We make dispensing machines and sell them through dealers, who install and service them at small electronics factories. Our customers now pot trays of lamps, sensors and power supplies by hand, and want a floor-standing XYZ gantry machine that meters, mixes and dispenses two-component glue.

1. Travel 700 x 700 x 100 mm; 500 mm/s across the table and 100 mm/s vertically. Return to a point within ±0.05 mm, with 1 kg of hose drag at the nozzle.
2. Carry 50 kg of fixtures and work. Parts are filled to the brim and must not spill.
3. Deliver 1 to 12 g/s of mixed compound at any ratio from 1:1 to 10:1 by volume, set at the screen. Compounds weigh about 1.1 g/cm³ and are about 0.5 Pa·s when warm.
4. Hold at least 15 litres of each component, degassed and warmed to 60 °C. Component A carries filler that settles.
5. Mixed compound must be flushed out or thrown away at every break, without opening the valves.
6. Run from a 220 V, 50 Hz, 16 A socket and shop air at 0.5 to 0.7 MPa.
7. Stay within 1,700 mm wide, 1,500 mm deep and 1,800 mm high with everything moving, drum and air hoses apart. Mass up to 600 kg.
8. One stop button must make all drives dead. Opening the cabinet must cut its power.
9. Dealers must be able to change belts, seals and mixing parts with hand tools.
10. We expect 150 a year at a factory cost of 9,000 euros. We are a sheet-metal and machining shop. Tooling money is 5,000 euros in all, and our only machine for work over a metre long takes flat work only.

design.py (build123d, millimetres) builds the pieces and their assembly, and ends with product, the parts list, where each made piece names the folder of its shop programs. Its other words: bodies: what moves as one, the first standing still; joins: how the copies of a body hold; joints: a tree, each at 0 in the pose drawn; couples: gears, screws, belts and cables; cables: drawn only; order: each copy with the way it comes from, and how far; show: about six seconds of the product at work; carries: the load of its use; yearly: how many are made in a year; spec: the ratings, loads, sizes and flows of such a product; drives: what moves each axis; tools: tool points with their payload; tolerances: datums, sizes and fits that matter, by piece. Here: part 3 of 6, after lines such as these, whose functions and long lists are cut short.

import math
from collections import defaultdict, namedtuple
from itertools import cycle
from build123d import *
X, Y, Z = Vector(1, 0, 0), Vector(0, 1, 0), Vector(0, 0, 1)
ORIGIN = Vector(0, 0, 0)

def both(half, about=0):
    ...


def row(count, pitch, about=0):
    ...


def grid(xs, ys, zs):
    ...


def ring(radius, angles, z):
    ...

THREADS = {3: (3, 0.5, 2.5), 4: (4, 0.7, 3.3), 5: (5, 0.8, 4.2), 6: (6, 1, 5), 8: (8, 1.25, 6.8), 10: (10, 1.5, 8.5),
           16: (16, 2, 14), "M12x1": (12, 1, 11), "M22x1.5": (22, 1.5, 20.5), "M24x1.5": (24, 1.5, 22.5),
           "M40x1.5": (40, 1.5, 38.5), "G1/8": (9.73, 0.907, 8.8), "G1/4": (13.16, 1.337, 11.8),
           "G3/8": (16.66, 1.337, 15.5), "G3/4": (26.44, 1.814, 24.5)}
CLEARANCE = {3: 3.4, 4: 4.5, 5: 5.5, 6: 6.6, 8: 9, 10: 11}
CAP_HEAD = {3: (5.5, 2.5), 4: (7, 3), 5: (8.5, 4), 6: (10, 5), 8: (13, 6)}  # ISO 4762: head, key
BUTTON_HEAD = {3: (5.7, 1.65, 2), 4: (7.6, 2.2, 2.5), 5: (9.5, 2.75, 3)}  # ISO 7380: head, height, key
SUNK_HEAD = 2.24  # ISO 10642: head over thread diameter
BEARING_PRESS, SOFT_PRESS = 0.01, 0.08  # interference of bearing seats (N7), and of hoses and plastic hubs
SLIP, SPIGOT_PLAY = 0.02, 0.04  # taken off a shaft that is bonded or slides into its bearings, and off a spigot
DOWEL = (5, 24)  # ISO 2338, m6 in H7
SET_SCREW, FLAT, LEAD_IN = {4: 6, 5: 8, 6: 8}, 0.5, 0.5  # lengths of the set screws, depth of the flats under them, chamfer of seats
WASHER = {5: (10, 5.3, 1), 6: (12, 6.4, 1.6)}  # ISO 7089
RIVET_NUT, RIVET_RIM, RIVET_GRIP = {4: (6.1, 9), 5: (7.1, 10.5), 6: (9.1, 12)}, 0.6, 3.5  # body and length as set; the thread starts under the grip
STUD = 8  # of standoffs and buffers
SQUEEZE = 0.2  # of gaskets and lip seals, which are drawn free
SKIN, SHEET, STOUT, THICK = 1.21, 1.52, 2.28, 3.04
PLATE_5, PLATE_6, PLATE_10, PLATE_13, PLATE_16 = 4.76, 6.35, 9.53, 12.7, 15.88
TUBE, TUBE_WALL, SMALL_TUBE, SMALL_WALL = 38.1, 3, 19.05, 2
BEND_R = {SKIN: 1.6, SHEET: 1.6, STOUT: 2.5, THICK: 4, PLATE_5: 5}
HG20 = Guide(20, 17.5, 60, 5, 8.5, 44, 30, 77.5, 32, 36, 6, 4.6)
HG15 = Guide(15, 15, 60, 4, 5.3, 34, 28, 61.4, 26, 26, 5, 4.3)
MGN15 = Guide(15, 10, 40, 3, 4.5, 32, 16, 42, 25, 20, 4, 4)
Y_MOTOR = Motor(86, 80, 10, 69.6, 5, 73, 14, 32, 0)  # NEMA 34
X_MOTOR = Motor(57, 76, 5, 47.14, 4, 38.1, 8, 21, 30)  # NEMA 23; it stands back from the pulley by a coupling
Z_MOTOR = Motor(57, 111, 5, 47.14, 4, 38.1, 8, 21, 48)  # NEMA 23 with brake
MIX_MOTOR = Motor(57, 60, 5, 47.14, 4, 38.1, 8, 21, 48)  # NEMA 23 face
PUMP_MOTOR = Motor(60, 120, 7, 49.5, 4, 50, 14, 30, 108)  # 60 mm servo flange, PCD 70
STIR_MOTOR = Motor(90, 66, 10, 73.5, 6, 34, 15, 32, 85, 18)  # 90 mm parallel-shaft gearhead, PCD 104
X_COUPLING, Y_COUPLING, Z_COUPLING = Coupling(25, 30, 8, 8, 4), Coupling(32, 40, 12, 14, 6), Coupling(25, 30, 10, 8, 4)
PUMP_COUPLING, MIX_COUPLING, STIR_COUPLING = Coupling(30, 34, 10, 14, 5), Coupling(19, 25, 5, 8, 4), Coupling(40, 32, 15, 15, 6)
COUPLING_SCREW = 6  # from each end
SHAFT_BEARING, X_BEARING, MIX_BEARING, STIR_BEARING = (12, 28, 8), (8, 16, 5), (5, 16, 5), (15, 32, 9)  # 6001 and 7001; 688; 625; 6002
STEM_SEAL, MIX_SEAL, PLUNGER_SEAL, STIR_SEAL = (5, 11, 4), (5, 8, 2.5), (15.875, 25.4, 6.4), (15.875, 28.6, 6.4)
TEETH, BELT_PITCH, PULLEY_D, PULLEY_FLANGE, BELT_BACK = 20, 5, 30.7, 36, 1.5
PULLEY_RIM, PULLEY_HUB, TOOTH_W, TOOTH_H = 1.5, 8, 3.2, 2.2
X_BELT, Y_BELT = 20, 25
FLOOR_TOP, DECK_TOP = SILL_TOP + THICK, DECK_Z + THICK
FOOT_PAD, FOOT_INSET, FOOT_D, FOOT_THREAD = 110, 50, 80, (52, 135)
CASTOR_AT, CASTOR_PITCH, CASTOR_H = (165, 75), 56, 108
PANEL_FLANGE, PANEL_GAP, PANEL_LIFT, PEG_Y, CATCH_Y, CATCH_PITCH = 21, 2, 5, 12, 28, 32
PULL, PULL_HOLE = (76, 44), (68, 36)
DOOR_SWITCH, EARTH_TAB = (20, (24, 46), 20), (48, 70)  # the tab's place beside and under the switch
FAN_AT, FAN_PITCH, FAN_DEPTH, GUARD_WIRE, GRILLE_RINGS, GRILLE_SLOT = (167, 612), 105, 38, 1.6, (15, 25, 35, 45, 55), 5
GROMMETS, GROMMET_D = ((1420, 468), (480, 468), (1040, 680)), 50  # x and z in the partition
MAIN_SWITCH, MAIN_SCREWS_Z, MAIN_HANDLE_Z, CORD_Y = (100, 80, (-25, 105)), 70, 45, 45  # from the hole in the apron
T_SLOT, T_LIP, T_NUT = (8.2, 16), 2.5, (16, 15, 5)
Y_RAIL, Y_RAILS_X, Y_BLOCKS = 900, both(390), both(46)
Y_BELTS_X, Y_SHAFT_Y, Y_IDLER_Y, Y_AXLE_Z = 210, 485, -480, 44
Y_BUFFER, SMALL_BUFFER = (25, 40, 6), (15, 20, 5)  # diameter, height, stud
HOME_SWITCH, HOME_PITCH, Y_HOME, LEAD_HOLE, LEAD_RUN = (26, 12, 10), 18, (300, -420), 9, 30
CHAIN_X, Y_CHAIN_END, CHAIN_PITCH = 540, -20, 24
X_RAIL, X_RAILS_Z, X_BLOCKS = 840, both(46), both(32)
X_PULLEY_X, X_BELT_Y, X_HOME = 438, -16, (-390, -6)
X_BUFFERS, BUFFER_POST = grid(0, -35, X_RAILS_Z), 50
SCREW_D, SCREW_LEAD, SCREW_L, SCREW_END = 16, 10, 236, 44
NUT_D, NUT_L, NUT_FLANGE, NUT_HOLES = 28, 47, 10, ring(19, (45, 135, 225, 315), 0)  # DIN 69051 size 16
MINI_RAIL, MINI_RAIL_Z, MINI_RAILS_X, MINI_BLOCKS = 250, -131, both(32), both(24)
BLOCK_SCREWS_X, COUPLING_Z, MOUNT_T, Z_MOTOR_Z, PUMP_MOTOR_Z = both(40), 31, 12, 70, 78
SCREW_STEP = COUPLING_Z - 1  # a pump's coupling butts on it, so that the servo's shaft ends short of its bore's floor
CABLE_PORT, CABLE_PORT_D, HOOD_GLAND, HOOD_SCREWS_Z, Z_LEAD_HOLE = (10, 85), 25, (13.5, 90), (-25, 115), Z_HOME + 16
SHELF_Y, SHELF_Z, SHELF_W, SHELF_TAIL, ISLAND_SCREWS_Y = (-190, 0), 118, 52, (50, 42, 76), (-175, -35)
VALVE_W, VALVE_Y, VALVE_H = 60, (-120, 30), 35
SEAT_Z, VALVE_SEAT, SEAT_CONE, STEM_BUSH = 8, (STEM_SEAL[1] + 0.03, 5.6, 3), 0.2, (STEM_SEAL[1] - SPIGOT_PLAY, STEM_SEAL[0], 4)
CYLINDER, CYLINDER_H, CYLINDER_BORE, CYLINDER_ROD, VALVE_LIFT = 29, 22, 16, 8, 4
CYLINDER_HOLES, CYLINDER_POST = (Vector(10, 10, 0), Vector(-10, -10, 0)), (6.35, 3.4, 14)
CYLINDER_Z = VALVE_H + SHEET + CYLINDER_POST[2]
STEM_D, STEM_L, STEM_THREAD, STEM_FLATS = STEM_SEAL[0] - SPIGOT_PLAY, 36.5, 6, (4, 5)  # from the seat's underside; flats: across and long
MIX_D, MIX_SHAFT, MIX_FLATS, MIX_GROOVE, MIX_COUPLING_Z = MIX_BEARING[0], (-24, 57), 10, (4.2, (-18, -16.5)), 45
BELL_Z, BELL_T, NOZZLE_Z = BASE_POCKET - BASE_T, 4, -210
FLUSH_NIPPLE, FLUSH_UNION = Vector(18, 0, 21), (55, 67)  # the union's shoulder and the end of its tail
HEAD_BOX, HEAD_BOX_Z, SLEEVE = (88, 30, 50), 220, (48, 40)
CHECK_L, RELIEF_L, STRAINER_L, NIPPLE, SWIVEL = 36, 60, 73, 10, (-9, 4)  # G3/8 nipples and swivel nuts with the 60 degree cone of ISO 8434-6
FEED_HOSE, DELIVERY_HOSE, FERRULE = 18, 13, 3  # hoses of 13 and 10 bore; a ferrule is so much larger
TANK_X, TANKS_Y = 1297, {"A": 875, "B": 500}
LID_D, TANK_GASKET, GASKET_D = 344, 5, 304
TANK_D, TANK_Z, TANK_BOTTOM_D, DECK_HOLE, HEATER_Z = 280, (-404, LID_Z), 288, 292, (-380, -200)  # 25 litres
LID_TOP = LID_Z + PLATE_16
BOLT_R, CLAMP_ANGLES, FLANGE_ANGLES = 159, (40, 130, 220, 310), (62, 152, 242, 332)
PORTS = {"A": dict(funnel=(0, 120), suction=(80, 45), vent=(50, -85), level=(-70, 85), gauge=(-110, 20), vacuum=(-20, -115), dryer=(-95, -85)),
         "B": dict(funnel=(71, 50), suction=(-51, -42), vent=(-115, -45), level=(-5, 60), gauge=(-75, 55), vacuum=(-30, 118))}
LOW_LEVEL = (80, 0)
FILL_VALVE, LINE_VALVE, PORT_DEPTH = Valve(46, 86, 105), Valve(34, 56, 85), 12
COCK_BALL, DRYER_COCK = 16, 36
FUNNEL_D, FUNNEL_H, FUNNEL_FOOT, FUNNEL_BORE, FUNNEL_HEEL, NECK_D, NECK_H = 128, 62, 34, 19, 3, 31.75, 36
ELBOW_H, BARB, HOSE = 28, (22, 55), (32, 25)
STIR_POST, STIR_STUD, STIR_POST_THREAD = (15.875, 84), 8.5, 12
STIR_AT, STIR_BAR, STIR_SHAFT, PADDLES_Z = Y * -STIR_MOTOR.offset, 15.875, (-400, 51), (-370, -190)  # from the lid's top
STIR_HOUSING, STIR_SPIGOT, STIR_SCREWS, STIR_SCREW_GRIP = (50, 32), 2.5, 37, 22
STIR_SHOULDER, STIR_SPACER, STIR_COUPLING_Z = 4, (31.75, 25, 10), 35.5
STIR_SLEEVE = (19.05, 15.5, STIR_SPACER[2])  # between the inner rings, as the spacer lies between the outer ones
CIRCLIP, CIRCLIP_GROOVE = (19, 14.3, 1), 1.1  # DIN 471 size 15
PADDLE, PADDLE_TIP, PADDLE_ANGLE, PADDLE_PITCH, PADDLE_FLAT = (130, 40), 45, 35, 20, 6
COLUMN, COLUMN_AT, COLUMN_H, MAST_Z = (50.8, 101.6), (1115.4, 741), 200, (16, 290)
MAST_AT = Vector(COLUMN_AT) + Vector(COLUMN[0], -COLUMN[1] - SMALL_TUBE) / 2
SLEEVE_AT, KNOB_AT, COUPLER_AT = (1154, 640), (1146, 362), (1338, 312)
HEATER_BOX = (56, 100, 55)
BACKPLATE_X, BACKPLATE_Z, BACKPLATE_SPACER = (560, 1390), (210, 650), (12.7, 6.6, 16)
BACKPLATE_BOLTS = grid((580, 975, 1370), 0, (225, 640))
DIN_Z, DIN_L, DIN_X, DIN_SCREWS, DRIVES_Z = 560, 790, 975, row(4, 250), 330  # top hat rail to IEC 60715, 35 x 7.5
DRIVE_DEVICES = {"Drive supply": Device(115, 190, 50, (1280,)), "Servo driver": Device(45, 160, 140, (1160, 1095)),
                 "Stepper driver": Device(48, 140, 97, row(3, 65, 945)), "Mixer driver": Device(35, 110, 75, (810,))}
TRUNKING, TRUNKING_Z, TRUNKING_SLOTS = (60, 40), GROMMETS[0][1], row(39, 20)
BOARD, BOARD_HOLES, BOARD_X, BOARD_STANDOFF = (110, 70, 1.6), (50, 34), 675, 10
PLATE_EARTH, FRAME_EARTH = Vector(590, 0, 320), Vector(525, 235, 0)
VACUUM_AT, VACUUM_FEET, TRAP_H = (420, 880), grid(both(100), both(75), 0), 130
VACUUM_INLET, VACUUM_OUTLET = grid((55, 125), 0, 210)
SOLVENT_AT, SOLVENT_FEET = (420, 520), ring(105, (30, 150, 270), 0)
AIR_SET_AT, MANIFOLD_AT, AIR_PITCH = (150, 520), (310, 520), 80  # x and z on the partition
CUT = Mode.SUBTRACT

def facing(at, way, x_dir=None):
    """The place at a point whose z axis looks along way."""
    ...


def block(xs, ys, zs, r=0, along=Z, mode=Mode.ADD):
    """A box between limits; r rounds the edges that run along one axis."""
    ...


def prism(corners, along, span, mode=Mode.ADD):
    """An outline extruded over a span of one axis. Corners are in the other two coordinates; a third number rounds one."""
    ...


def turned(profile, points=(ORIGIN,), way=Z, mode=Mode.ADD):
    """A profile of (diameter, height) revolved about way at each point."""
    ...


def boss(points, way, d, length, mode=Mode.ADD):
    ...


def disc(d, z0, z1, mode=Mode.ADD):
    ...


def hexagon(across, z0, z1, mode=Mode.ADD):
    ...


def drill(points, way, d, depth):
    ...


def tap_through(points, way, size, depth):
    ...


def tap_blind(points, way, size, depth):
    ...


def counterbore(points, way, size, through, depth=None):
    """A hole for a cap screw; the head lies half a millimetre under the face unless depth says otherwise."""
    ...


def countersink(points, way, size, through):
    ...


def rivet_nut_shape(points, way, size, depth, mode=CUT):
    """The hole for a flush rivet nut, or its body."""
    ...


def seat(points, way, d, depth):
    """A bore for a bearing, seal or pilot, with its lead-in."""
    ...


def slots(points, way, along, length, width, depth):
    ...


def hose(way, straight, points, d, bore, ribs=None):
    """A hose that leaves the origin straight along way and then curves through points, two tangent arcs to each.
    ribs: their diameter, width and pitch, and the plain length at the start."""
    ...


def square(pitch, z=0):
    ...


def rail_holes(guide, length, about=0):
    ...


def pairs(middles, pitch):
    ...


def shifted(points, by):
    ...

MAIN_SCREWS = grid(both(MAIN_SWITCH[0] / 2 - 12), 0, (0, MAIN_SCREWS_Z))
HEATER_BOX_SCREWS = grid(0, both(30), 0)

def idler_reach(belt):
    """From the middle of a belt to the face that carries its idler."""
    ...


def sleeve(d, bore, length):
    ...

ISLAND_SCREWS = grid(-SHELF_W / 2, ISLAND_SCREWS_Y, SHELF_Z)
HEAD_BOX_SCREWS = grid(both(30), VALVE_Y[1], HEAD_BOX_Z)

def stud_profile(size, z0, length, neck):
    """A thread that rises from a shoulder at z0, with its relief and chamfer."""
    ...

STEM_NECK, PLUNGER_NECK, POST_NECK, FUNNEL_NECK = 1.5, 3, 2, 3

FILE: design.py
def make_tank_bottom():
    with BuildPart() as p:
        disc(TANK_BOTTOM_D, 0, PLATE_13)
        tap_through([ORIGIN], Z, "G3/4", PLATE_13)
        tap_through([Vector(LOW_LEVEL)], Z, "G1/4", PLATE_13)
    return p.part


def make_tank_flange():
    with BuildPart() as p:
        disc(LID_D - 4, 0, PLATE_13)
        disc(TANK_D + 0.1, 0, PLATE_13, CUT)
        tap_through(ring(BOLT_R, CLAMP_ANGLES, 0), Z, 10, PLATE_13)
        countersink(ring(BOLT_R, FLANGE_ANGLES, PLATE_13), -Z, 6, PLATE_13)
    return p.part


def make_lid_gasket():
    return sleeve(GASKET_D, TANK_D + 2, TANK_GASKET)


def lid(which):
    disc(LID_D, -PLATE_16, 0)
    for at in ring(BOLT_R + 10, CLAMP_ANGLES, 0):
        slots([at], -Z, at.normalized(), 33, 13, PLATE_16)
    for port, at in PORTS[which].items():
        tap_through([Vector(at)], -Z, "G3/4" if port in ("funnel", "suction") else "G1/4", PLATE_16)


def make_stirrer_lid():
    with BuildPart() as p:
        lid("A")
        seat([STIR_AT], -Z, STIR_SEAL[1], STIR_SPIGOT + LEAD_IN + STIR_SEAL[2])
        drill([STIR_AT], -Z, 17, PLATE_16)
        tap_blind(shifted(square(STIR_SCREWS), STIR_AT), -Z, 5, 9.5)
        tap_blind(square(STIR_MOTOR.pitch), -Z, 6, STIR_STUD + 1.5)
    return p.part


def make_plain_lid():
    with BuildPart() as p:
        lid("B")
    return p.part


def make_stirrer_post():
    """Its stud points to +z."""
    d, length = STIR_POST
    with BuildPart() as p:
        hexagon(d, -length, 0)
        turned([(0, 0), *stud_profile(6, 0, STIR_STUD, POST_NECK)])
        tap_blind([Z * -length], Z, 6, STIR_POST_THREAD)
    return p.part


def make_stirrer_housing():
    """Its spigot enters the seat of the seal, so that bearings and seal share one axis."""
    w, h = STIR_HOUSING
    with BuildPart() as p:
        block(both(w / 2), both(w / 2), (0, h), 3)
        disc(STIR_SEAL[1] - SPIGOT_PLAY, -STIR_SPIGOT, 0)
        seat([Z * h], -Z, STIR_BEARING[1] - BEARING_PRESS, h - STIR_SHOULDER)
        disc(24.5, -STIR_SPIGOT, h, CUT)
        counterbore(square(STIR_SCREWS, h), -Z, 5, h, h - STIR_SCREW_GRIP)
    return p.part


def make_stirrer_spacer():
    return sleeve(*STIR_SPACER)


def make_stirrer_sleeve():
    return sleeve(*STIR_SLEEVE)


PADDLE_SCREWS = grid(PADDLE_FLAT, 0, pairs(PADDLES_Z, PADDLE_PITCH))


def make_stirrer_shaft():
    (low, high), d, groove = STIR_SHAFT, STIR_BEARING[0] - SLIP, STIR_HOUSING[1] + CIRCLIP[2] - CIRCLIP_GROOVE
    with BuildPart() as p:
        turned([(0, low), (STIR_BAR - 2 * LEAD_IN, low), (STIR_BAR, low + LEAD_IN), (STIR_BAR, STIR_SHOULDER - 1), (d, STIR_SHOULDER),
                (d, high - LEAD_IN), (d - 2 * LEAD_IN, high), (0, high)])
        turned([(CIRCLIP[1], groove), (d, groove), (d, groove + CIRCLIP_GROOVE), (CIRCLIP[1], groove + CIRCLIP_GROOVE)], mode=CUT)
        block((STIR_BEARING[0] / 2 - FLAT, d), both(d), (STIR_COUPLING_Z, high), mode=CUT)
        for z in PADDLES_Z:
            block((PADDLE_FLAT, d), both(d), both(PADDLE[1] / 2 + 1, z), mode=CUT)
        tap_through(PADDLE_SCREWS, -X, 5, STIR_BAR)
    return p.part


def make_paddle():
    """A strip whose two tips are swept opposite ways."""
    half, tip = PADDLE[0] / 2, Vector(0, PADDLE_TIP).rotate(Axis.Z, PADDLE_ANGLE)
    with BuildPart() as p:
        with BuildSketch():
            with BuildLine():
                a, b = Vector(STOUT / 2, -half), Vector(STOUT / 2, half)
                FilletPolyline(a - tip, a, b, b + tip, radius=BEND_R[STOUT] + STOUT / 2)
            trace(line_width=STOUT)
        extrude(amount=PADDLE[1] / 2, both=True)
        drill(grid(0, 0, both(PADDLE_PITCH / 2)), X, CLEARANCE[5], STOUT)
    return p.part


FUNNEL_INSIDE = [(FUNNEL_BORE, SKIN), (FUNNEL_FOOT, SKIN), (FUNNEL_D - 2, FUNNEL_H)]


def make_funnel():
    lean = math.atan2((FUNNEL_INSIDE[2][0] - FUNNEL_FOOT) / 2, FUNNEL_H - SKIN)
    rim = (FUNNEL_INSIDE[2][0] + 2 * SKIN * math.cos(lean), FUNNEL_H - SKIN * math.sin(lean))
    heel = FUNNEL_FOOT + 2 * SKIN * math.tan(math.pi / 4 - lean / 2)
    with BuildPart() as p:
        turned([*FUNNEL_INSIDE, rim, (heel, 0), (FUNNEL_BORE, 0)])
        for d, z, r in ((FUNNEL_FOOT, SKIN, FUNNEL_HEEL), (heel, 0, FUNNEL_HEEL + SKIN)):
            fillet(p.edges().sort_by_distance((0, d / 2, z))[0], r)
    return p.part


def make_funnel_neck():
    """Its G3/4 thread points to +z."""
    with BuildPart() as p:
        turned([(0, -NECK_H), (NECK_D, -NECK_H), (NECK_D, 0), *stud_profile("G3/4", 0, PORT_DEPTH, FUNNEL_NECK)])
        disc(FUNNEL_BORE, -NECK_H, PORT_DEPTH, CUT)
    return p.part


# ---- Electrics

DRIVE_SCREWS = [at for device in DRIVE_DEVICES.values() for at in grid(device.places, 0, both(device.h / 2 + 7, DRIVES_Z))]
BACKPLATE_POINTS = DRIVE_SCREWS + shifted(grid(DIN_SCREWS, 0, (TRUNKING_Z, DIN_Z)), X * DIN_X)
BOARD_POINTS = grid(row(3, BOARD_HOLES[0]), row(2, BOARD_HOLES[1]), 0)


def make_backplate():
    with BuildPart() as p:
        block(BACKPLATE_X, (0, STOUT), BACKPLATE_Z, 5, Y)
        drill([*BACKPLATE_BOLTS, PLATE_EARTH], Y, CLEARANCE[6], STOUT)
        rivet_nut_shape(BACKPLATE_POINTS, Y, 4, STOUT)
        drill([Vector(BOARD_X + at.X, 0, DRIVES_Z + at.Y) for at in BOARD_POINTS], Y, CLEARANCE[3], STOUT)
    return p.part


def make_backplate_spacer():
    return sleeve(*BACKPLATE_SPACER)


def make_valve_board():
    with BuildPart() as p:
        block(both(BOARD[0] / 2), both(BOARD[1] / 2), (0, BOARD[2]))
        drill(BOARD_POINTS, Z, 3.2, BOARD[2])
    return p.part


# ---- Bought: fasteners. A screw's origin is under its head, and its shank points to -z.

def shank(size, length):
    return [(0, -length), (size - 0.8, -length), (size, 0.4 - length)]


def make_cap_screw(size, length):
    head, key = CAP_HEAD[size]
    with BuildPart() as p:
        turned([*shank(size, length), (size, 0), (head, 0), (head, 0.9 * size), (0.9 * head, size), (0, size)])
        hexagon(key, 0.45 * size, size, CUT)
    return p.part


def make_button_screw(size, length):
    head, height, key = BUTTON_HEAD[size]
    with BuildPart() as p:
        turned([*shank(size, length), (size, 0), (head, 0), (head, 0.15 * height), (0.8 * head, 0.6 * height), (0.45 * head, height), (0, height)])
        hexagon(key, 0.4 * height, height, CUT)
    return p.part

def make_sunk_screw(size, length):
    head = SUNK_HEAD * size
    with BuildPart() as p:
        turned([*shank(size, length), (size, (size - head) / 2), (head, 0), (0, 0)])
        hexagon(CAP_HEAD[size][1] - 1, -0.44 * size, 0, CUT)
    return p.part


def make_set_screw(size, length):
    with BuildPart() as p:
        turned([*shank(size, length), (size, 0), (0, 0)])
        hexagon(size / 2, -2, 0, CUT)
    return p.part


def nut(size, across, height, collar=0):
    """collar: the height of a nylon insert."""
    with BuildPart() as p:
        hexagon(across, 0, height)
        disc(0.9 * across, 0, height + collar)
        tap_through([ORIGIN], Z, size, height + collar)
    return p.part


def make_nut_m3():
    return nut(3, 5.5, 2.4, 1.6)


def make_nut_m4():
    return nut(4, 7, 3.2, 1.8)


def make_nut_m6():
    return nut(6, 10, 5.2, 1.8)


def make_nut_m8():
    return nut(8, 13, 6.8)


def rivet_nut(size):
    """The bulge behind the wall is left off."""
    with BuildPart() as p:
        rivet_nut_shape([ORIGIN], -Z, size, RIVET_NUT[size][1], Mode.ADD)
        drill([ORIGIN], -Z, CLEARANCE[size], RIVET_GRIP)
        tap_through([ORIGIN], -Z, size, RIVET_NUT[size][1])
    return p.part


def make_rivet_nut_m4():
    return rivet_nut(4)


def make_rivet_nut_m5():
    return rivet_nut(5)


def make_rivet_nut_m6():
    return rivet_nut(6)


def make_washer_m5():
    return sleeve(*WASHER[5])


def make_washer_m6():
    return sleeve(*WASHER[6])


def make_foot_nut():
    return nut(16, 24, 8)


def make_lock_nut():
    return nut("M12x1", 18, 6)


def make_ring_nut():
    return nut("M22x1.5", 27, 5)


def make_conduit_nut():
    return nut("M40x1.5", 44, 6)


def make_lid_stud():
    with BuildPart() as p:
        disc(10, -45, 0)
    return p.part


def make_dowel_pin():
    with BuildPart() as p:
        disc(DOWEL[0], 0, DOWEL[1])
        chamfer(p.edges().filter_by(GeomType.CIRCLE), 0.4)
    return p.part


def make_circlip():
    """As it sits in its groove."""
    d, bore, t = CIRCLIP
    with BuildPart() as p:
        disc(d, 0, t)
        boss(lugs := ring(d / 2 - 0.3, both(20), 0), Z, 4, t)
        drill(lugs, Z, 1.7, t)
        disc(bore, 0, t, CUT)
        block((0, d), both(1.2), (0, t), mode=CUT)
    return p.part


def make_eye_nut():
    """DIN 582 M10."""
    with BuildPart() as p:
        turned([(0, 0), (25, 0), (25, 3), (19, 12), (0, 12)])
        with Locations(facing(Z * 26, X)):
            Torus(17.5, 4.5)
        tap_through([ORIGIN], Z, 10, 16)
    return p.part


def make_earth_stud():
    """Bolt, toothed washer and ring lug."""
    with BuildPart() as p:
        disc(6, -12, 0)
        disc(12, 0, 2)
        hexagon(10, 2, 6)
        block((0, 12), both(2.5), (1, 2))
        boss(grid(10, 0, 3.2), X, 5, 8)
    return p.part


def make_t_nut():
    with BuildPart() as p:
        block(both(T_NUT[0] / 2), both(T_NUT[1] / 2), (-T_NUT[2], 0), 1)
        tap_through([ORIGIN], -Z, 5, T_NUT[2])
    return p.part


def standoff(size, across, length, depth):
    with BuildPart() as p:
        hexagon(across, 0, length)
        disc(size, -STUD, 0)
        tap_through([Z * length], -Z, size, depth)
    return p.part


STANDOFFS = {"Board standoff": (3, 5.5, BOARD_STANDOFF, 7), "Buffer post": (5, 10, BUFFER_POST, 10)}


def make_board_standoff():
    return standoff(*STANDOFFS["Board standoff"])


def make_buffer_post():
    return standoff(*STANDOFFS["Buffer post"])


# ---- Bought: cabinet fittings

def make_foot():
    with BuildPart() as p:
        turned([(0, 0), (FOOT_D - 4, 0), (FOOT_D, 3), (FOOT_D, 10), (FOOT_D - 14, 22), (36, 34), (0, 34)])
        fillet(p.edges().filter_by(GeomType.CIRCLE).filter_by_position(Axis.Z, 9, 23), 12)
    return p.part


def make_foot_spindle():
    with BuildPart() as p:
        hexagon(30, 34, FOOT_THREAD[0])
        disc(16, *FOOT_THREAD)
    return p.part


def make_castor():
    """Its plate lies under z = 0."""
    with BuildPart() as p:
        block(both(36), both(36), (-3, 0), 6)
        drill(square(CASTOR_PITCH), -Z, CLEARANCE[6] + 0.4, 3)
        disc(52, -20, -3)
        for ys in ((-20, -17), (17, 20)):
            prism([(-16, -20), (16, -20), (34, 26 - CASTOR_H, 8), (6, 26 - CASTOR_H, 8)], Y, ys)
        boss(grid(18, -22, 37.5 - CASTOR_H), Y, 10, 44)
    return p.part


def make_castor_wheel():
    with BuildPart() as p:
        turned([(10, -15), (67, -15), (75, -11), (75, 11), (67, 15), (10, 15)], grid(18, 0, 37.5 - CASTOR_H), Y)
    return p.part


def make_flush_pull():
    w, h = PULL_HOLE[0] / 2 - 0.1, PULL_HOLE[1] / 2 - 0.1
    with BuildPart() as p:
        block(both(PULL[0] / 2), (-2.5, 0), both(PULL[1] / 2), 3, Y)
        block(both(w), (0, 14), both(h))
        for side in (-1, 1):
            prism([(SHEET + 0.05, side * h), (SHEET + 0.05, side * (h + 0.6)), (7, side * h)], X, both(10))  # barbs
        block(both(w - 1.4), (0, 12.6), both(h - 1.4), mode=CUT)
        block(both(w - 3), (-2.5, 0), (1.4 - h, h - 11), 2, Y, CUT)
    return p.part


def make_magnetic_catch():
    with BuildPart() as p:
        block(both(CATCH_PITCH / 2 + 6), both(6, CATCH_Y), (-2, 0), 2)
        block(both(10), both(6, CATCH_Y), (-17, 0))
        block(both(10), (SHEET, CATCH_Y), (-17, -9))
        drill(grid(both(CATCH_PITCH / 2), CATCH_Y, 0), -Z, CLEARANCE[4], 2)
    return p.part


def make_door_switch():
    """Its plunger is drawn pressed in by the panel, as one piece with the case."""
    w, ys, h = DOOR_SWITCH
    with BuildPart() as p:
        block(both(CATCH_PITCH / 2 + 6), both(6, CATCH_Y), (-2, 0), 2)
        block(both(w / 2), ys, (-h, 0), 2)
        boss(grid(0, SHEET, 6 - h), Y, 7, ys[0])
        drill(grid(both(CATCH_PITCH / 2), CATCH_Y, 0), -Z, CLEARANCE[4], 2)
    return p.part


def make_earth_tab():
    """DIN 46244 blade 6.3 x 0.8 on a foot."""
    with BuildPart() as p:
        block(both(4), (0, 10), (0, 0.8))
        block(both(3.15), (0, 0.8), (0, 12))
    return p.part


def make_main_switch():
    """Its back lies at y = 0, with one gland's thread there and one underneath."""
    w, depth, zs = MAIN_SWITCH
    with BuildPart() as p:
        block(both(w / 2), (0, depth), zs, 6, Y)
        drill(grid(0, depth, MAIN_HANDLE_Z), -Y, 20.1, 10)
        drill(grid(0, depth - 6, MAIN_HANDLE_Z), -Y, 26.1, 4)
        tap_through([ORIGIN], Y, "M22x1.5", 14)
        tap_through(grid(0, CORD_Y, zs[0]), Z, "M22x1.5", 14)
        tap_through(MAIN_SCREWS, Y, 4, 9)
    return p.part


def make_main_handle():
    """Drawn on; the hole takes a padlock."""
    face = MAIN_SWITCH[1]
    with BuildPart() as p:
        turned([(0, -9.95), (26, -9.95), (26, -6.05), (20, -6.05), (20, 0.1), (56, 0.1), (56, 6), (0, 6)], grid(0, face, MAIN_HANDLE_Z), Y)
        block(both(6), (face + 6, face + 28), both(26, MAIN_HANDLE_Z), 4, Y)
        drill(grid(-6, face + 14, MAIN_HANDLE_Z + 16), X, 8.5, 12)
    return p.part


def grommet(t, d=GROMMET_D):
    with BuildPart() as p:
        turned([(d - 6, -2), (d + 4, -2), (d + 4, 0), (d, 0), (d, t), (d + 1.2, t), (d - 2, t + 3), (d - 6, t + 3)])
    return p.part


def make_hood_grommet():
    return grommet(SHEET, CABLE_PORT_D)


def make_box_grommet():
    return grommet(SMALL_WALL, CABLE_PORT_D)


def make_grommet():
    return grommet(SHEET)


def make_fan():
    with BuildPart() as p:
        block(both(60), both(60), (0, FAN_DEPTH), 6)
        disc(116, 0, FAN_DEPTH, CUT)
        disc(46, 33, FAN_DEPTH)
        block(both(59), both(3), (34, FAN_DEPTH))
        block(both(3), both(59), (34, FAN_DEPTH))
        disc(8, 12, 33)
        tap_through(square(FAN_PITCH, (0, FAN_DEPTH - 10)), Z, 4, 10)
    return p.part


def make_fan_guard():
    with BuildPart() as p:
        with BuildSketch():
            for radius in reversed(row(7, 7.5, 35)):
                Circle(radius + GUARD_WIRE / 2)
                Circle(radius - GUARD_WIRE / 2, mode=CUT)
            for angle in (45, 135):
                Rectangle(FAN_PITCH * math.sqrt(2), 2 * GUARD_WIRE, rotation=angle)
            with Locations(square(FAN_PITCH)):
                Circle(4.5)
                Circle(CLEARANCE[4] / 2, mode=CUT)
        extrude(amount=GUARD_WIRE)
    return p.part


def make_fan_rotor():
    with BuildPart() as p:
        disc(46, 5, 32.9)
        with Locations([Rot(0, 0, 360 * k / 7) * Pos(38, 0, 19) * Rot(40, 0, 0) for k in range(7)]):
            Box(35, 28, 1.5)
        disc(8.1, 11.9, 33, CUT)
    return p.part


# ---- Bought: guides, belts, motors

def rail_section(guide, length, play=0, mode=Mode.ADD):
    w, h = guide.width / 2 + play, guide.height
    side = [(w, 0), (w, 0.4 * h), (w - 1.5, 0.5 * h), (w - 1.5, 0.65 * h), (w, 0.75 * h), (w, h + play)]
    prism(side + [(-y, z) for y, z in reversed(side)], X, both(length / 2), mode)


def guide_rail(guide, length):
    with BuildPart() as p:
        rail_section(guide, length)
        counterbore(grid(rail_holes(guide, length), 0, guide.height), -Z, guide.screw, guide.height, guide.sunk)
    return p.part


def block_holes(guide):
    return grid(both(guide.along / 2), both(guide.across / 2), guide.block_h)


def guide_block(guide):
    with BuildPart() as p:
        block(both(guide.block_l / 3), both(guide.block_w / 2), (guide.under, guide.block_h))
        block(both(guide.block_l / 2), both(guide.block_w / 2 - 0.5), (guide.under, guide.block_h - 1))  # end caps and wipers
        rail_section(guide, guide.block_l, 0.03, CUT)
        tap_through(block_holes(guide), -Z, guide.screw, guide.depth)
    return p.part


def make_y_rail():
    return guide_rail(HG20, Y_RAIL)


def make_y_block():
    return guide_block(HG20)


def make_x_rail():
    return guide_rail(HG15, X_RAIL)


def make_x_block():
    return guide_block(HG15)


def make_mini_rail():
    return guide_rail(MGN15, MINI_RAIL)


def make_mini_block():
    return guide_block(MGN15)


def toothed_wheel(belt):
    """z = 0 is the middle of the belt."""
    half = belt / 2 + 0.5
    disc(PULLEY_D, -half, half)
    drill(ring(PULLEY_D / 2 - 0.6, [360 * k / TEETH for k in range(TEETH)], -half), Z, 3.1, 2 * half)
    disc(PULLEY_FLANGE, half, half + PULLEY_RIM)
    disc(PULLEY_FLANGE, -half - PULLEY_RIM, -half)


def hub_screw(belt):
    return belt / 2 + 0.5 + PULLEY_RIM + PULLEY_HUB / 2


def pulley(belt, bore):
    with BuildPart() as p:
        toothed_wheel(belt)
        disc(24, *both(PULLEY_HUB / 2, hub_screw(belt)))
        disc(bore, -belt, 2 * belt, CUT)
        tap_through([Z * hub_screw(belt)], X, 4, 12)
    return p.part


def idler(belt):
    with BuildPart() as p:
        toothed_wheel(belt)
        disc(16.1, -belt, belt, CUT)
        disc(22.1, *both(belt / 2 - 0.95), CUT)
    return p.part


def idler_hub(belt):
    with BuildPart() as p:
        disc(16, -belt / 2 - 2.5, idler_reach(belt))
        disc(22, *both(belt / 2 - 1))
        disc(8.1, -belt, belt, CUT)
    return p.part


def toothed_belt(width, centres):
    """The back of the belt round both wheels. Its two ends meet in the jaw; it is drawn closed and without teeth."""
    with BuildPart() as p:
        with BuildSketch():
            SlotCenterToCenter(centres, PULLEY_D + 2 * BELT_BACK)
            SlotCenterToCenter(centres, PULLEY_D, mode=CUT)
        extrude(amount=width / 2, both=True)
    return p.part


def make_y_pulley():
    return pulley(Y_BELT, SHAFT_BEARING[0])


def make_x_pulley():
    return pulley(X_BELT, X_BEARING[0])


def make_y_idler():
    return idler(Y_BELT)


def make_x_idler():
    return idler(X_BELT)


def make_y_idler_hub():
    return idler_hub(Y_BELT)


def make_x_idler_hub():
    return idler_hub(X_BELT)


def make_y_belt():
    return toothed_belt(Y_BELT, Y_SHAFT_Y - Y_IDLER_Y)


def make_x_belt():
    return toothed_belt(X_BELT, 2 * X_PULLEY_X)


def rotor_shape(motor, play=0, mode=Mode.ADD):
    axis = Y * -motor.offset
    boss([axis - Z * motor.reach], Z, motor.shaft + play, motor.reach + 14, mode)
    boss([axis + Z * (14 - play)], Z, 0.6 * motor.frame - motor.offset + 5 * play, min(motor.length, 90) - 26 + 2 * play, mode)


def motor_case(motor):
    """The face lies at z = 0 and the shaft points to -z."""
    half, notch = motor.frame / 2, motor.pitch / 2 - motor.screw - 0.5
    block(both(half), both(half), (0, motor.length), 4)
    for corner in square(2 * (notch + 15)):
        block(both(15, corner.X), both(15, corner.Y), (motor.flange, motor.length), 4, mode=CUT)
    boss([Y * -motor.offset], -Z, motor.pilot, 1.6)
    drill(square(motor.pitch), Z, CLEARANCE[motor.screw] + 0.4, motor.flange)
    rotor_shape(motor, 0.1, CUT)


def socket_of(motor):
    return facing((0, motor.frame / 2, motor.socket), Y, X) if motor.socket else Pos(20, 18, motor.length)


def stator(motor):
    with BuildPart() as p:
        motor_case(motor)
        with BuildSketch(socket_of(motor)):
            RectangleRounded(18, 12, 2)
            Trapezoid(16, 9, 80, mode=CUT)  # takes the plug one way only
        extrude(amount=3)
    return p.part


def rotor(motor):
    with BuildPart() as p:
        rotor_shape(motor)
        block((motor.shaft / 2 - FLAT, motor.shaft), both(motor.shaft, -motor.offset), (-motor.reach, -3), mode=CUT)
    return p.part


def make_y_motor():
    return stator(Y_MOTOR)


def make_y_rotor():
    return rotor(Y_MOTOR)


def make_x_motor():
    return stator(X_MOTOR)


def make_x_rotor():
    return rotor(X_MOTOR)


def make_z_motor():
    return stator(Z_MOTOR)


def make_z_rotor():
    return rotor(Z_MOTOR)


def make_mixer_motor():
    return stator(MIX_MOTOR)


def make_mixer_motor_cap():
    with BuildPart() as p:
        turned([(0, 0), (56, 0), (56, 22), (52, 25), (30, 25), (30, 50), (0, 50)], [Z * MIX_MOTOR.length])
    return p.part


def make_mixer_rotor():
    return rotor(MIX_MOTOR)


def make_pump_motor():
    return stator(PUMP_MOTOR)


def make_pump_rotor():
    return rotor(PUMP_MOTOR)


def make_stirrer_motor():
    with BuildPart() as p:
        motor_case(STIR_MOTOR)
        turned([(0, 0), (88, 0), (88, 70), (92, 72), (92, 123), (86, 127), (0, 127)], [Z * STIR_MOTOR.length])
        block((40, 56), both(16), both(15, STIR_MOTOR.socket), 3, X)  # terminal box
        for way in ring(1, (-45, 135), 0):
            slots([way * 47 + Z * (STIR_MOTOR.length + 76)], -way, Z, 48, 24, 2.5)  # notches in the fan cowl
    return p.part


def make_stirrer_output():
    return rotor(STIR_MOTOR)


def coupling_screws(size):
    """Height and bore at each set screw."""
    return (COUPLING_SCREW, size.driven), (size.length - COUPLING_SCREW, size.motor)


def coupling(size):
    middle = size.length / 2
    with BuildPart() as p:
        turned([(size.driven, 0), (size.d, 0), (size.d, middle - 2), (size.d - 2, middle - 2), (size.d - 2, middle + 2), (size.d, middle + 2),
                (size.d, size.length), (size.motor, size.length), (size.motor, middle + 0.5), (size.driven, middle - 0.5)])
        tap_through([Z * z for z, _ in coupling_screws(size)], X, size.screw, size.d)
    return p.part


def make_x_coupling():
    return coupling(X_COUPLING)


def make_y_coupling():
    return coupling(Y_COUPLING)


def make_z_coupling():
    return coupling(Z_COUPLING)


def make_pump_coupling():
    return coupling(PUMP_COUPLING)


def make_mixer_coupling():
    return coupling(MIX_COUPLING)


def make_stirrer_coupling():
    return coupling(STIR_COUPLING)


def bearing_ring(size, outer):
    bore, d, width = size
    split = bore + 0.32 * (d - bore)
    return sleeve(d, split + 0.1, width) if outer else sleeve(split, bore, width)


def make_shaft_bearing_inner():
    return bearing_ring(SHAFT_BEARING, False)


def make_shaft_bearing_outer():
    return bearing_ring(SHAFT_BEARING, True)


def make_screw_bearing_inner():
    return bearing_ring(SHAFT_BEARING, False)


def make_screw_bearing_outer():
    return bearing_ring(SHAFT_BEARING, True)


def make_x_bearing_inner():
    return bearing_ring(X_BEARING, False)


def make_x_bearing_outer():
    return bearing_ring(X_BEARING, True)


def make_stirrer_bearing_inner():
    return bearing_ring(STIR_BEARING, False)


def make_stirrer_bearing_outer():
    return bearing_ring(STIR_BEARING, True)


def make_mixer_bearing_inner():
    return bearing_ring(MIX_BEARING, False)


def make_mixer_bearing_outer():
    return bearing_ring(MIX_BEARING, True)


def lip_seal(bore, d, width):
    """Its lips look toward -z."""
    lip = (d - bore) / 2 * SQUEEZE / (1 - SQUEEZE)
    with BuildPart() as p:
        turned([(bore - lip, 0), (bore + 1.6, 0), ((bore + d) / 2, width / 2), (d - 1.6, 0), (d + lip, 0), (d + lip, 1), (d, width / 2), (d, width),
                (bore + 0.6, width), (bore - lip, 1)])
    return p.part


def make_stem_seal():
    return lip_seal(*STEM_SEAL)


def make_mixer_seal():
    """A PTFE jacket whose thin lips a spring spreads; they look toward -z, and are drawn free."""
    (bore, d, width), spread = MIX_SEAL, 0.3
    with BuildPart() as p:
        turned([(bore - spread, 0), (bore + 0.6, 0), ((bore + d) / 2, 0.7 * width), (d - 0.6, 0), (d + spread, 0), (d + spread, 0.8),
                (d + SOFT_PRESS, 0.7 * width), (d + SOFT_PRESS, width), (bore + 0.2, width), (bore - spread, 0.8)])
    return p.part


def make_plunger_seal():
    return lip_seal(*PLUNGER_SEAL)


def make_stirrer_seal():
    return lip_seal(*STIR_SEAL)


def make_ball_screw():
    """The ball track is left off."""
    end = Z_COUPLING.driven
    with BuildPart() as p:
        disc(SCREW_D, -SCREW_L, 0)
        disc(SHAFT_BEARING[0], 0, SCREW_STEP)
        disc(end, SCREW_STEP, SCREW_END)
        block((end / 2 - FLAT, end), both(end), (COUPLING_Z, SCREW_END), mode=CUT)
    return p.part


def make_ball_nut():
    with BuildPart() as p:
        disc(48, 0, NUT_FLANGE)
        block(both(24), both(20), (0, NUT_FLANGE), mode=Mode.INTERSECT)
        disc(NUT_D, -NUT_L, 0)
        disc(SCREW_D + 0.06, -NUT_L, NUT_FLANGE, CUT)
        drill(NUT_HOLES, Z, CLEARANCE[5], NUT_FLANGE)
    return p.part


def buffer(d, height, stud):
    with BuildPart() as p:
        turned([(0, -STUD), (stud, -STUD), (stud, 0), (d, 0), (d, height - 2), (d - 4, height), (0, height)])
    return p.part


def make_y_buffer():
    return buffer(*Y_BUFFER)


def make_small_buffer():
    return buffer(*SMALL_BUFFER)


def make_home_switch():
    with BuildPart() as p:
        block(both(HOME_SWITCH[0] / 2), both(HOME_SWITCH[1] / 2), (0, HOME_SWITCH[2]), 1)
        drill(grid(both(HOME_PITCH / 2), 0, 0), Z, CLEARANCE[3], HOME_SWITCH[2])
        drill(grid(both(2.5), 0, HOME_SWITCH[2]), -Z, 3.5, 0.5)
    return p.part


def make_chain_end():
    """End bracket and first link of a drag chain, which leaves toward +y."""
    with BuildPart() as p:
        block(both(22), (-8, 30), (0, 2))
        for xs in ((-22, -19), (19, 22)):
            prism([(-8, 0), (38, 0, 7), (38, 16, 7), (4, 16)], X, xs)
        block(both(22), (14, 24), (14.5, 16))
        drill(grid(both(CHAIN_PITCH / 2), 0, 0), Z, CLEARANCE[4], 2)
    return p.part


# ---- Bought: head

PISTON_END, PISTON_Z = SEAT_Z + STEM_L - CYLINDER_Z, (9, 15)


def make_valve_cylinder():
    """Air drives it both ways; without air the spring under the piston holds the valve shut."""
    with BuildPart() as p:
        block(both(CYLINDER / 2), both(CYLINDER / 2), (0, CYLINDER_H), 3)
        boss(grid(0, CYLINDER / 2, (6, 16)), Y, 8, 6)  # push-in air ports
        drill(CYLINDER_HOLES, Z, CLEARANCE[3], CYLINDER_H)
        disc(CYLINDER_ROD + 0.06, 0, PISTON_Z[0], CUT)
        disc(CYLINDER_BORE + 0.06, PISTON_Z[0] - VALVE_LIFT, PISTON_Z[1] + 1, CUT)  # the poppet seats a millimetre before the stroke ends
    return p.part


def make_valve_piston():
    with BuildPart() as p:
        disc(CYLINDER_ROD, PISTON_END, PISTON_Z[0])
        disc(CYLINDER_BORE, *PISTON_Z)
        tap_through([Z * PISTON_END], Z, 4, STEM_THREAD + 1.5)
    return p.part


def make_mixing_tube():
    tip = NOZZLE_Z - BELL_Z + 22
    with BuildPart() as p:
        turned([(18, 0), (22, 0), (22, -BELL_T), (18, -BELL_T), (18, -12), (17, -14), (17, tip + 18), (4, tip + 6), (4, tip),
                (2, tip), (2, tip + 7), (13, tip + 19), (13, -14), (14, -12), (14, -2)])
    return p.part


def make_mixing_element():
    """Its hub slides on to the shaft's flat, and a tongue with a ramp each way catches in the groove."""
    root, top, bore, catch = MIX_SHAFT[0], MIX_SHAFT[0] + MIX_FLATS - 1, MIX_D + 0.05, sum(MIX_GROOVE[1]) / 2
    with BuildPart() as p:
        disc(9, root - 3, top)
        disc(bore, root, top, CUT)
        block((bore / 2 - FLAT, 3), both(2), (root, top))
        for y in both(1.8):
            block((-5, 0), both(0.3, y), (root, top), mode=CUT)
        prism([(-3, catch - 1.5), (0.35 - bore / 2, catch - 0.1), (0.35 - bore / 2, catch + 0.1), (-3, catch + 1.5)], Y, both(1))
        disc(5, NOZZLE_Z + 44, root - 3)
        block(both(4.5), both(0.7), (NOZZLE_Z + 38, NOZZLE_Z + 45))  # the foot keeps the hub on the flat, and the outlet clear
        with Locations([Pos(0, 0, root - 12 - 9.2 * k) * Rot(0, 0, 90 * k) * Rot(30, 0, 0) for k in range(14)]):
            Box(11, 1.4, 7)
    return p.part


def make_needle():
    with BuildPart() as p:
        turned([(1.6, 0), (2.1, 0), (2.1, 17), (6.5, 20), (6.5, 27), (4, 27), (4, 22), (1.6, 22)])
    return p.part


def make_hose_union():
    with BuildPart() as p:
        disc(THREADS["G1/4"][0], -8, 0)
        hexagon(17, 0, 8)
        disc(13, 8, 18)
        hexagon(19, 18, 36)
        disc(16, 36, 58)
        disc(10, 58, 72)
        disc(7.5, -8, 72, CUT)
    return p.part


def cock_body(size, stud, length):
    """A miniature ball valve whose stem points to +x."""
    disc(THREADS[size][0], -stud, 0)
    hexagon(17, 0, length)
    boss([Z * COCK_BALL], X, 8, 13.9)
    disc(5, -stud, 2 * length, CUT)
    with Locations(facing(Z * COCK_BALL, X)):
        Sphere(4.55, mode=CUT)
    drill([Z * COCK_BALL], X, 3.1, 14)


def make_sample_cock():
    with BuildPart() as p:
        disc(12, 30, 46)
        cock_body("G1/8", 7, 30)
    return p.part


def make_sample_lever():
    """Ball, stem and lever, shut."""
    with BuildPart() as p:
        with Locations(facing(Z * COCK_BALL, Y)):
            Sphere(4.5)
        boss([Z * COCK_BALL], X, 3, 15)
        drill(grid(0, -5, COCK_BALL), Y, 5, 10)
        block((14, 18), (-7, 19), both(4, COCK_BALL), 2, X)
    return p.part


def make_flush_valve():
    """An angle check valve: solvent or air comes in along -x."""
    with BuildPart() as p:
        disc(THREADS["G1/8"][0], -7, 0)
        hexagon(14, 0, 10)
        block(both(10), both(10), (10, 32), 2)
        boss([FLUSH_NIPPLE], -X, THREADS["G1/8"][0], 8)
        disc(4.5, -7, 23, CUT)
        drill([FLUSH_NIPPLE], -X, 4, FLUSH_NIPPLE.X)
    return p.part


def make_flush_union():
    shoulder, tail = FLUSH_UNION
    with BuildPart() as p:
        hexagon(14, -7, 4)
        disc(10, 4, 10)
        hexagon(15, 10, 20)
        disc(15, 20, shoulder)
        disc(7, shoulder, tail)
        disc(4, 0, tail, CUT)
        tap_through([ORIGIN], -Z, "G1/8", 7)
    return p.part


UNION_TOP = VALVE_H + 58
HEAD_HOSES = {"Resin hose": [(-8, -46, 75), (-14, -72, 145), (-8, -24, 207), (8, 52, 238), (24, 94, 253)],
              "Hardener hose": [(3, 20, 85), (10, 38, 150), (12, 62, 206), (15, 80, 232), (17, 100, 248)],
              "Flush hose": [(16, 1, 90), (23, 2, 135), (31, 12, 210), (22, 26, 250), (-2, 40, 268)]}
LAGGING, HOSE_STRAIGHT = {"Resin hose": 26, "Hardener hose": 22}, 16  # slit, and put on from the sleeve's mouth to the union once the hoses are threaded


def make_resin_hose():
    with BuildPart() as p:
        hose(Z, HOSE_STRAIGHT, HEAD_HOSES["Resin hose"], LAGGING["Resin hose"], 10)
    return p.part


def make_hardener_hose():
    with BuildPart() as p:
        hose(Z, HOSE_STRAIGHT, HEAD_HOSES["Hardener hose"], LAGGING["Hardener hose"], 10)
    return p.part


def make_flush_hose():
    with BuildPart() as p:
        hose(Z, HOSE_STRAIGHT, HEAD_HOSES["Flush hose"], 13, 7)
    return p.part


def lagging_tie(d):
    with BuildPart() as p:
        boss([X * -2], X, d + 2.4, 4)
        block(both(3), both(3), (d / 2 + 0.3, d / 2 + 5), 1)
        drill([X * -2], X, d, 4)
    return p.part


def make_resin_hose_tie():
    return lagging_tie(LAGGING["Resin hose"])


def make_hardener_hose_tie():
    return lagging_tie(LAGGING["Hardener hose"])


def junction_box(size, screws):
    """Its floor lies on z = 0; the screws sit in wells."""
    with BuildPart() as p:
        block(both(size[0] / 2), both(size[1] / 2), (0, size[2]), 5)
        chamfer(p.edges().group_by(Axis.Z)[-1], 2)
        with BuildSketch(Plane.XY.offset(0.75 * size[2])):  # the seam of the lid
            Rectangle(*size[:2])
            RectangleRounded(size[0] - 1.2, size[1] - 1.2, 4.4, mode=CUT)
        extrude(amount=0.8, mode=CUT)
        counterbore(shifted(screws, Z * size[2]), -Z, 4, size[2], size[2] - 4)
    return p.part


def make_head_box():
    return junction_box((HEAD_BOX[0], HEAD_BOX[2], HEAD_BOX[1]), [X * at.X for at in HEAD_BOX_SCREWS])


def make_heater_box():
    return junction_box(HEATER_BOX, HEATER_BOX_SCREWS)


def make_valve_island():
    with BuildPart() as p:
        block((4 - SHELF_W, 0), (SHELF_Y[0], -25), (SHELF_Z, SHELF_Z + 20), 2)
        counterbore(shifted(ISLAND_SCREWS, Z * 20), -Z, 4, 20, 15)
    return p.part


def make_island_solenoid():
    with BuildPart() as p:
        block(both(10), (-150, -52), (0, 34), 2)
        block(both(8), (-80, -56), (34, 40), 2)
    return p.part


# ---- Bought: fluid system

def ball_valve(valve):
    """Male G3/4 below z = 0, female on top; the stem points to +x."""
    d, h = valve.d, valve.height
    with BuildPart() as p:
        disc(THREADS["G3/4"][0], -PORT_DEPTH, 0)
        hexagon(d - 3, 0, 0.16 * h)
        turned([(0, 0.16 * h), (d - 5, 0.16 * h), (d, 0.3 * h), (d, 0.6 * h), (d - 5, 0.78 * h), (0, 0.78 * h)])
        hexagon(d - 1, 0.78 * h, h)
        boss([Z * 0.45 * h], X, 16, d / 2 + 5)
        disc(15, -PORT_DEPTH, h, CUT)
        tap_through([Z * h], -Z, "G3/4", PORT_DEPTH + 1)
        with Locations(facing(Z * 0.45 * h, X)):
            Sphere(12.05, mode=CUT)
        drill([Z * 0.45 * h], X, 8.1, d)
    return p.part


def valve_lever(valve):
    """Ball, stem and lever, shut."""
    out, z = valve.d / 2 + 5.1, 0.45 * valve.height
    with BuildPart() as p:
        with Locations(facing(Z * z, Y)):
            Sphere(12)
        boss([Z * z], X, 8, out + 9)
        with BuildSketch(facing((out + 3, 0, z), X)):  # the lever's nut
            RegularPolygon(6.5, 6, major_radius=False)
        extrude(amount=5)
        drill(grid(0, -13, z), Y, 15, 26)
        prism([(out, -9), (out, 14), (out + 12, 28), (out + 12, valve.lever), (out + 17, valve.lever), (out + 17, 28), (out + 3, 12), (out + 3, -9)], Z, both(valve.d / 4.6, z))
    return p.part


def make_fill_valve():
    return ball_valve(FILL_VALVE)


def make_fill_lever():
    return valve_lever(FILL_VALVE)


def make_line_valve():
    return ball_valve(LINE_VALVE)


def make_line_lever():
    return valve_lever(LINE_VALVE)


def make_hose_elbow():
    with BuildPart() as p:
        disc(THREADS["G3/4"][0], -PORT_DEPTH, 0)
        disc(32, 0, ELBOW_H + 17)
        fillet(p.edges().sort_by(Axis.Z)[-1], 4)
        boss([Z * ELBOW_H], X, HOSE[1] + SOFT_PRESS, BARB[1])  # the barbs are left off
        disc(19, -PORT_DEPTH, ELBOW_H + 10, CUT)
        drill([Z * ELBOW_H], X, 18, BARB[1])
    return p.part


def worm_clip(d):
    with BuildPart() as p:
        boss([X * -6], X, d + 2, 12)
        boss(grid(0, -12, d / 2 + 4), Y, 10, 24)
        drill([X * -6], X, d, 12)
    return p.part


def make_hose_clip():
    return worm_clip(HOSE[0])


def make_lagging_clip():
    return worm_clip(LAGGING["Resin hose"])


SUCTION_TURN = {"A": 15, "B": -8}
SUCTION_PATH = {"A": [(1482, 905, 1116), (1495, 810, 1122), (1462, 742, 1160), (1395, 700, 1205), (1315, 712, 1255), (1262, 790, 1300),
                      (1222, 885, 1305), (1232, 986, 1287), (1278, 1058, 1266), (1350, 1104, 1213), (1435, 1106, 1135), (1515, 1075, 1036),
                      (1545, 1060, 910), (1550, 1032, 807)],
                "B": [(1378, 420, 1122), (1470, 365, 1076), (1540, 344, 1011), (1585, 384, 962), (1615, 470, 939), (1630, 581, 957),
                      (1615, 664, 1027), (1575, 678, 1104), (1520, 630, 1156), (1462, 555, 1184), (1398, 484, 1190), (1325, 505, 1166),
                      (1303, 590, 1126), (1345, 655, 1106), (1410, 704, 1082), (1490, 765, 1040), (1575, 820, 990), (1680, 866, 933)]}


def suction_start(which):
    way = X.rotate(Axis.Z, SUCTION_TURN[which])
    elbow = Vector(TANK_X, TANKS_Y[which], DECK_TOP + LID_TOP + LINE_VALVE.height + ELBOW_H) + Vector(PORTS[which]["suction"])
    return elbow + way * BARB[0], way


def suction_hose(which):
    start, way = suction_start(which)
    with BuildPart() as p:
        hose(way, BARB[1] - BARB[0] + 2, [Vector(at) - start for at in SUCTION_PATH[which]], *HOSE, ribs=(HOSE[0] + 2, 3, 12, 36))  # rings for the spiral
    return p.part


def make_rear_suction_hose():
    return suction_hose("A")


def make_front_suction_hose():
    return suction_hose("B")


def small_port(across, height):
    disc(THREADS["G1/4"][0], -10, 0)
    hexagon(across, 0, height)


def make_vent_valve():
    with BuildPart() as p:
        small_port(15, 7)
        turned([(0, 7), (14, 7), (14, 20), (17, 21), (17, 27), (13, 29), (0, 29)])
        disc(5, -10, 14, CUT)
    return p.part


def level_probe(length):
    with BuildPart() as p:
        small_port(17, 7)
        disc(10, -length, -10)
        disc(14, 7, 22)
    return p.part


def make_level_switch():
    return level_probe(50)


def make_overfill_switch():
    return level_probe(120)


def make_vacuum_gauge():
    with BuildPart() as p:
        small_port(14, 14)
        turned([(0, -11), (38, -11), (42, -8), (42, 12), (38, 12), (38, 10), (0, 10)], [Z * 33], -Y)
    return p.part


def make_vacuum_fitting():
    with BuildPart() as p:
        small_port(15, 8)
        disc(14, 8, 24)
        disc(6, -10, 24, CUT)
    return p.part


def make_dryer_cock():
    with BuildPart() as p:
        cock_body("G1/4", 10, DRYER_COCK)
        tap_through([Z * DRYER_COCK], -Z, "G1/4", 11)
    return p.part


def make_dryer_lever():
    return make_sample_lever()


def make_vacuum_cock():
    return make_dryer_cock()


def make_vacuum_lever():
    return make_sample_lever()


def make_air_dryer():
    with BuildPart() as p:
        small_port(17, 10)
        turned([(0, 10), (14, 10), (14, 92), (56, 96), (64, 102), (64, 184), (58, 190), (0, 190)])
        for way in ring(1, (35, 125, 215, 305), 0):
            slots([way * 33 + Z * 139], -way, Z, 64, 12, 4)  # sight windows
        disc(6, -10, 92, CUT)
        disc(20, 182, 190, CUT)
    return p.part


def make_dryer_cap():
    with BuildPart() as p:
        turned([(0, 182), (20, 182), (20, 190), (30, 190), (30, 204), (22, 210), (20, 226), (12, 231), (0, 231)])
        boss([Z * 202], -X, 14, 30)
    return p.part


def nipple(end, way=Z):
    """A male G3/8 for a swivel nut."""
    boss([end], -way, THREADS["G3/8"][0], NIPPLE)


def swivel_nut():
    """It draws the fitting's cone, at z = 0, on to a nipple. Nut and fitting are drawn as one."""
    hexagon(22, *SWIVEL)
    tap_through([ORIGIN], -Z, "G3/8", -SWIVEL[0])


def make_strainer():
    with BuildPart() as p:
        disc(THREADS["G3/4"][0], -PORT_DEPTH, 0)
        hexagon(32, 0, 12)
        disc(30, 12, STRAINER_L - NIPPLE)
        boss([Z * 28], (X + Z).normalized(), 26, 46)
        nipple(Z * STRAINER_L)
        disc(10.5, -PORT_DEPTH, STRAINER_L, CUT)
    return p.part


def make_inlet_check_valve():
    with BuildPart() as p:
        disc(THREADS["G3/8"][0], -10, 0)
        hexagon(22, 0, CHECK_L - NIPPLE)
        nipple(Z * CHECK_L)
        disc(9, -10, CHECK_L, CUT)
    return p.part


def make_outlet_check_valve():
    return make_inlet_check_valve()


HOSE_END, TEE_RUN, TEE_BRANCH = Z * 22, Z * 34, Vector(22, 0, 14)


def hose_end(d):
    with BuildPart() as p:
        swivel_nut()
        disc(d + FERRULE, SWIVEL[1], HOSE_END.Z)
        disc(0.55 * d, 0, HOSE_END.Z, CUT)
    return p.part


def make_feed_hose_end():
    return hose_end(FEED_HOSE)


def make_delivery_hose_end():
    return hose_end(DELIVERY_HOSE)

def make_hose_tee():
    with BuildPart() as p:
        swivel_nut()
        block(both(12), both(11), (SWIVEL[1], TEE_RUN.Z - NIPPLE), 1)
        nipple(TEE_RUN)
        nipple(TEE_BRANCH, X)
        disc(10.5, 0, TEE_RUN.Z, CUT)
        drill([TEE_BRANCH], -X, 9.5, TEE_BRANCH.X)
    return p.part


def make_relief_valve():
    """Poppet and spring are left off."""
    with BuildPart() as p:
        swivel_nut()
        disc(16, SWIVEL[1], 8)
        hexagon(24, 8, RELIEF_L - NIPPLE)
        nipple(Z * RELIEF_L)
        disc(7, 0, RELIEF_L, CUT)
    return p.part


def make_bleed_valve():
    """Drawn shut."""
    with BuildPart() as p:
        disc(THREADS["G1/8"][0], -8, 0)
        hexagon(14, 0, 7)
        hexagon(8, 7, 12)
        turned([(0, 12), (4.5, 12), (4.5, 16), (6, 17), (4.5, 21), (0, 21)])
    return p.part


def make_tank_heater():
    return sleeve(TANK_D + 5, TANK_D + 0.06, HEATER_Z[1] - HEATER_Z[0])


def make_vacuum_pump():
    with BuildPart() as p:
        boss(VACUUM_FEET, Z, 26, 14)  # rubber mounts
        block(both(120), both(90), (14, 19), 10)
        block(both(80), both(40), (19, 50))
        boss(grid(-170, 0, 105), X, 125, 190)
        block((20, 165), both(58), (35, 175), 14, X)
        boss([VACUUM_INLET, VACUUM_OUTLET], -Z, 26, 35)
        block((-120, -40), both(35), (160, 195), 5)
        drill(VACUUM_FEET, Z, CLEARANCE[6] + 0.4, 19)
        tap_through([VACUUM_INLET], -Z, "G1/4", 12)
    return p.part


def make_liquid_trap():
    with BuildPart() as p:
        small_port(17, 8)
        turned([(0, 8), (70, 8), (70, 104), (60, 112), (14, 112), (14, TRAP_H), (0, TRAP_H)])
        disc(64, 14, 100, CUT)
        disc(6, -10, TRAP_H, CUT)
    return p.part


POT_AIR, POT_OUTLET, SOLVENT_VALVE_H = Vector(-45, 0, 345), Vector(45, 0, 291), 52


def make_solvent_tank():
    with BuildPart() as p:
        turned([(0, 0), (230, 0), (230, 3), (170, 3), (170, 250), (196, 250), (196, 266), (0, 266)])
        boss(grid((POT_AIR.X, POT_OUTLET.X), 0, 266), Z, 20, 25)
        block(both(20, POT_AIR.X), both(20), (291, 331), 4)  # regulator
        boss(grid(POT_AIR.X, -20, 311), -Y, 28, 35)  # its knob
        boss(grid(POT_AIR.X - 20, 0, 311), -X, 38, 22)  # gauge
        boss([POT_AIR], -Z, 14, 14)
        turned([(0, 0), (17, 0), (17, 10), (13, 12), (13, 42), (0, 45)], grid(0, 55, 266))  # safety valve
        disc(166, 5, 250, CUT)
        drill(SOLVENT_FEET, Z, CLEARANCE[6] + 0.4, 3)
        drill([POT_AIR, POT_OUTLET], -Z, 6, 100)
        tap_through([POT_OUTLET], -Z, "G1/4", 12)
    return p.part


def make_solvent_valve():
    with BuildPart() as p:
        small_port(17, 8)
        block(both(13), both(13), (8, 38), 2)
        block((13, 48), both(11), (9, 37), 3, X)  # coil
        disc(14, 38, SOLVENT_VALVE_H)
        disc(4, -10, SOLVENT_VALVE_H, CUT)
    return p.part


AIR_SCREWS = grid(both(AIR_PITCH / 2), 0, 0)


def make_air_set():
    with BuildPart() as p:
        block(both(50), (0, 55), both(20), 4, Y)
        boss(grid(both(24), 30, -20), -Z, 38, 85)
        boss(grid(-24, 30, 20), Z, 32, 45)
        boss(grid(-24, 55, 0), Y, 36, 18)
        block(both(12, 24), both(12, 30), (20, 55), 2)  # pressure switch
        tap_through(AIR_SCREWS, Y, 4, 9)
    return p.part


def make_solenoid_manifold():
    with BuildPart() as p:
        block(both(50), (0, 24), both(30), 2, Y)
        for x in both(26):
            block(both(11, x), (24, 56), (-35, 65), 2, Y)
        tap_through(AIR_SCREWS, Y, 4, 9)
    return p.part


def make_conduit_gland():
    """Its bore passes the head's union of one resin hose beside the other hose."""
    d, bore = THREADS["M40x1.5"][0], 36
    with BuildPart() as p:
        turned([(bore, -12), (d, -12), (d, 0), (54, 0), (54, 12), (SLEEVE[1], 12), (SLEEVE[1], 40), (bore, 40)])
    return p.part


RISER_FOOT = Vector(*SLEEVE_AT, 12)
RISER_TOP = MAST_AT + Vector(5, -(SMALL_TUBE + SLEEVE[0]) / 2 - 0.3, MAST_Z[1] - 4)


def make_sleeve_riser():
    """The standing length of the hose sleeve, along the mast."""
    with BuildPart() as p:
        hose(Z, 40, [RISER_TOP - RISER_FOOT - Z * z for z in (40, 0)], SLEEVE[0] - 4, SLEEVE[1], ribs=(SLEEVE[0], 5, 9, 0))
    return p.part
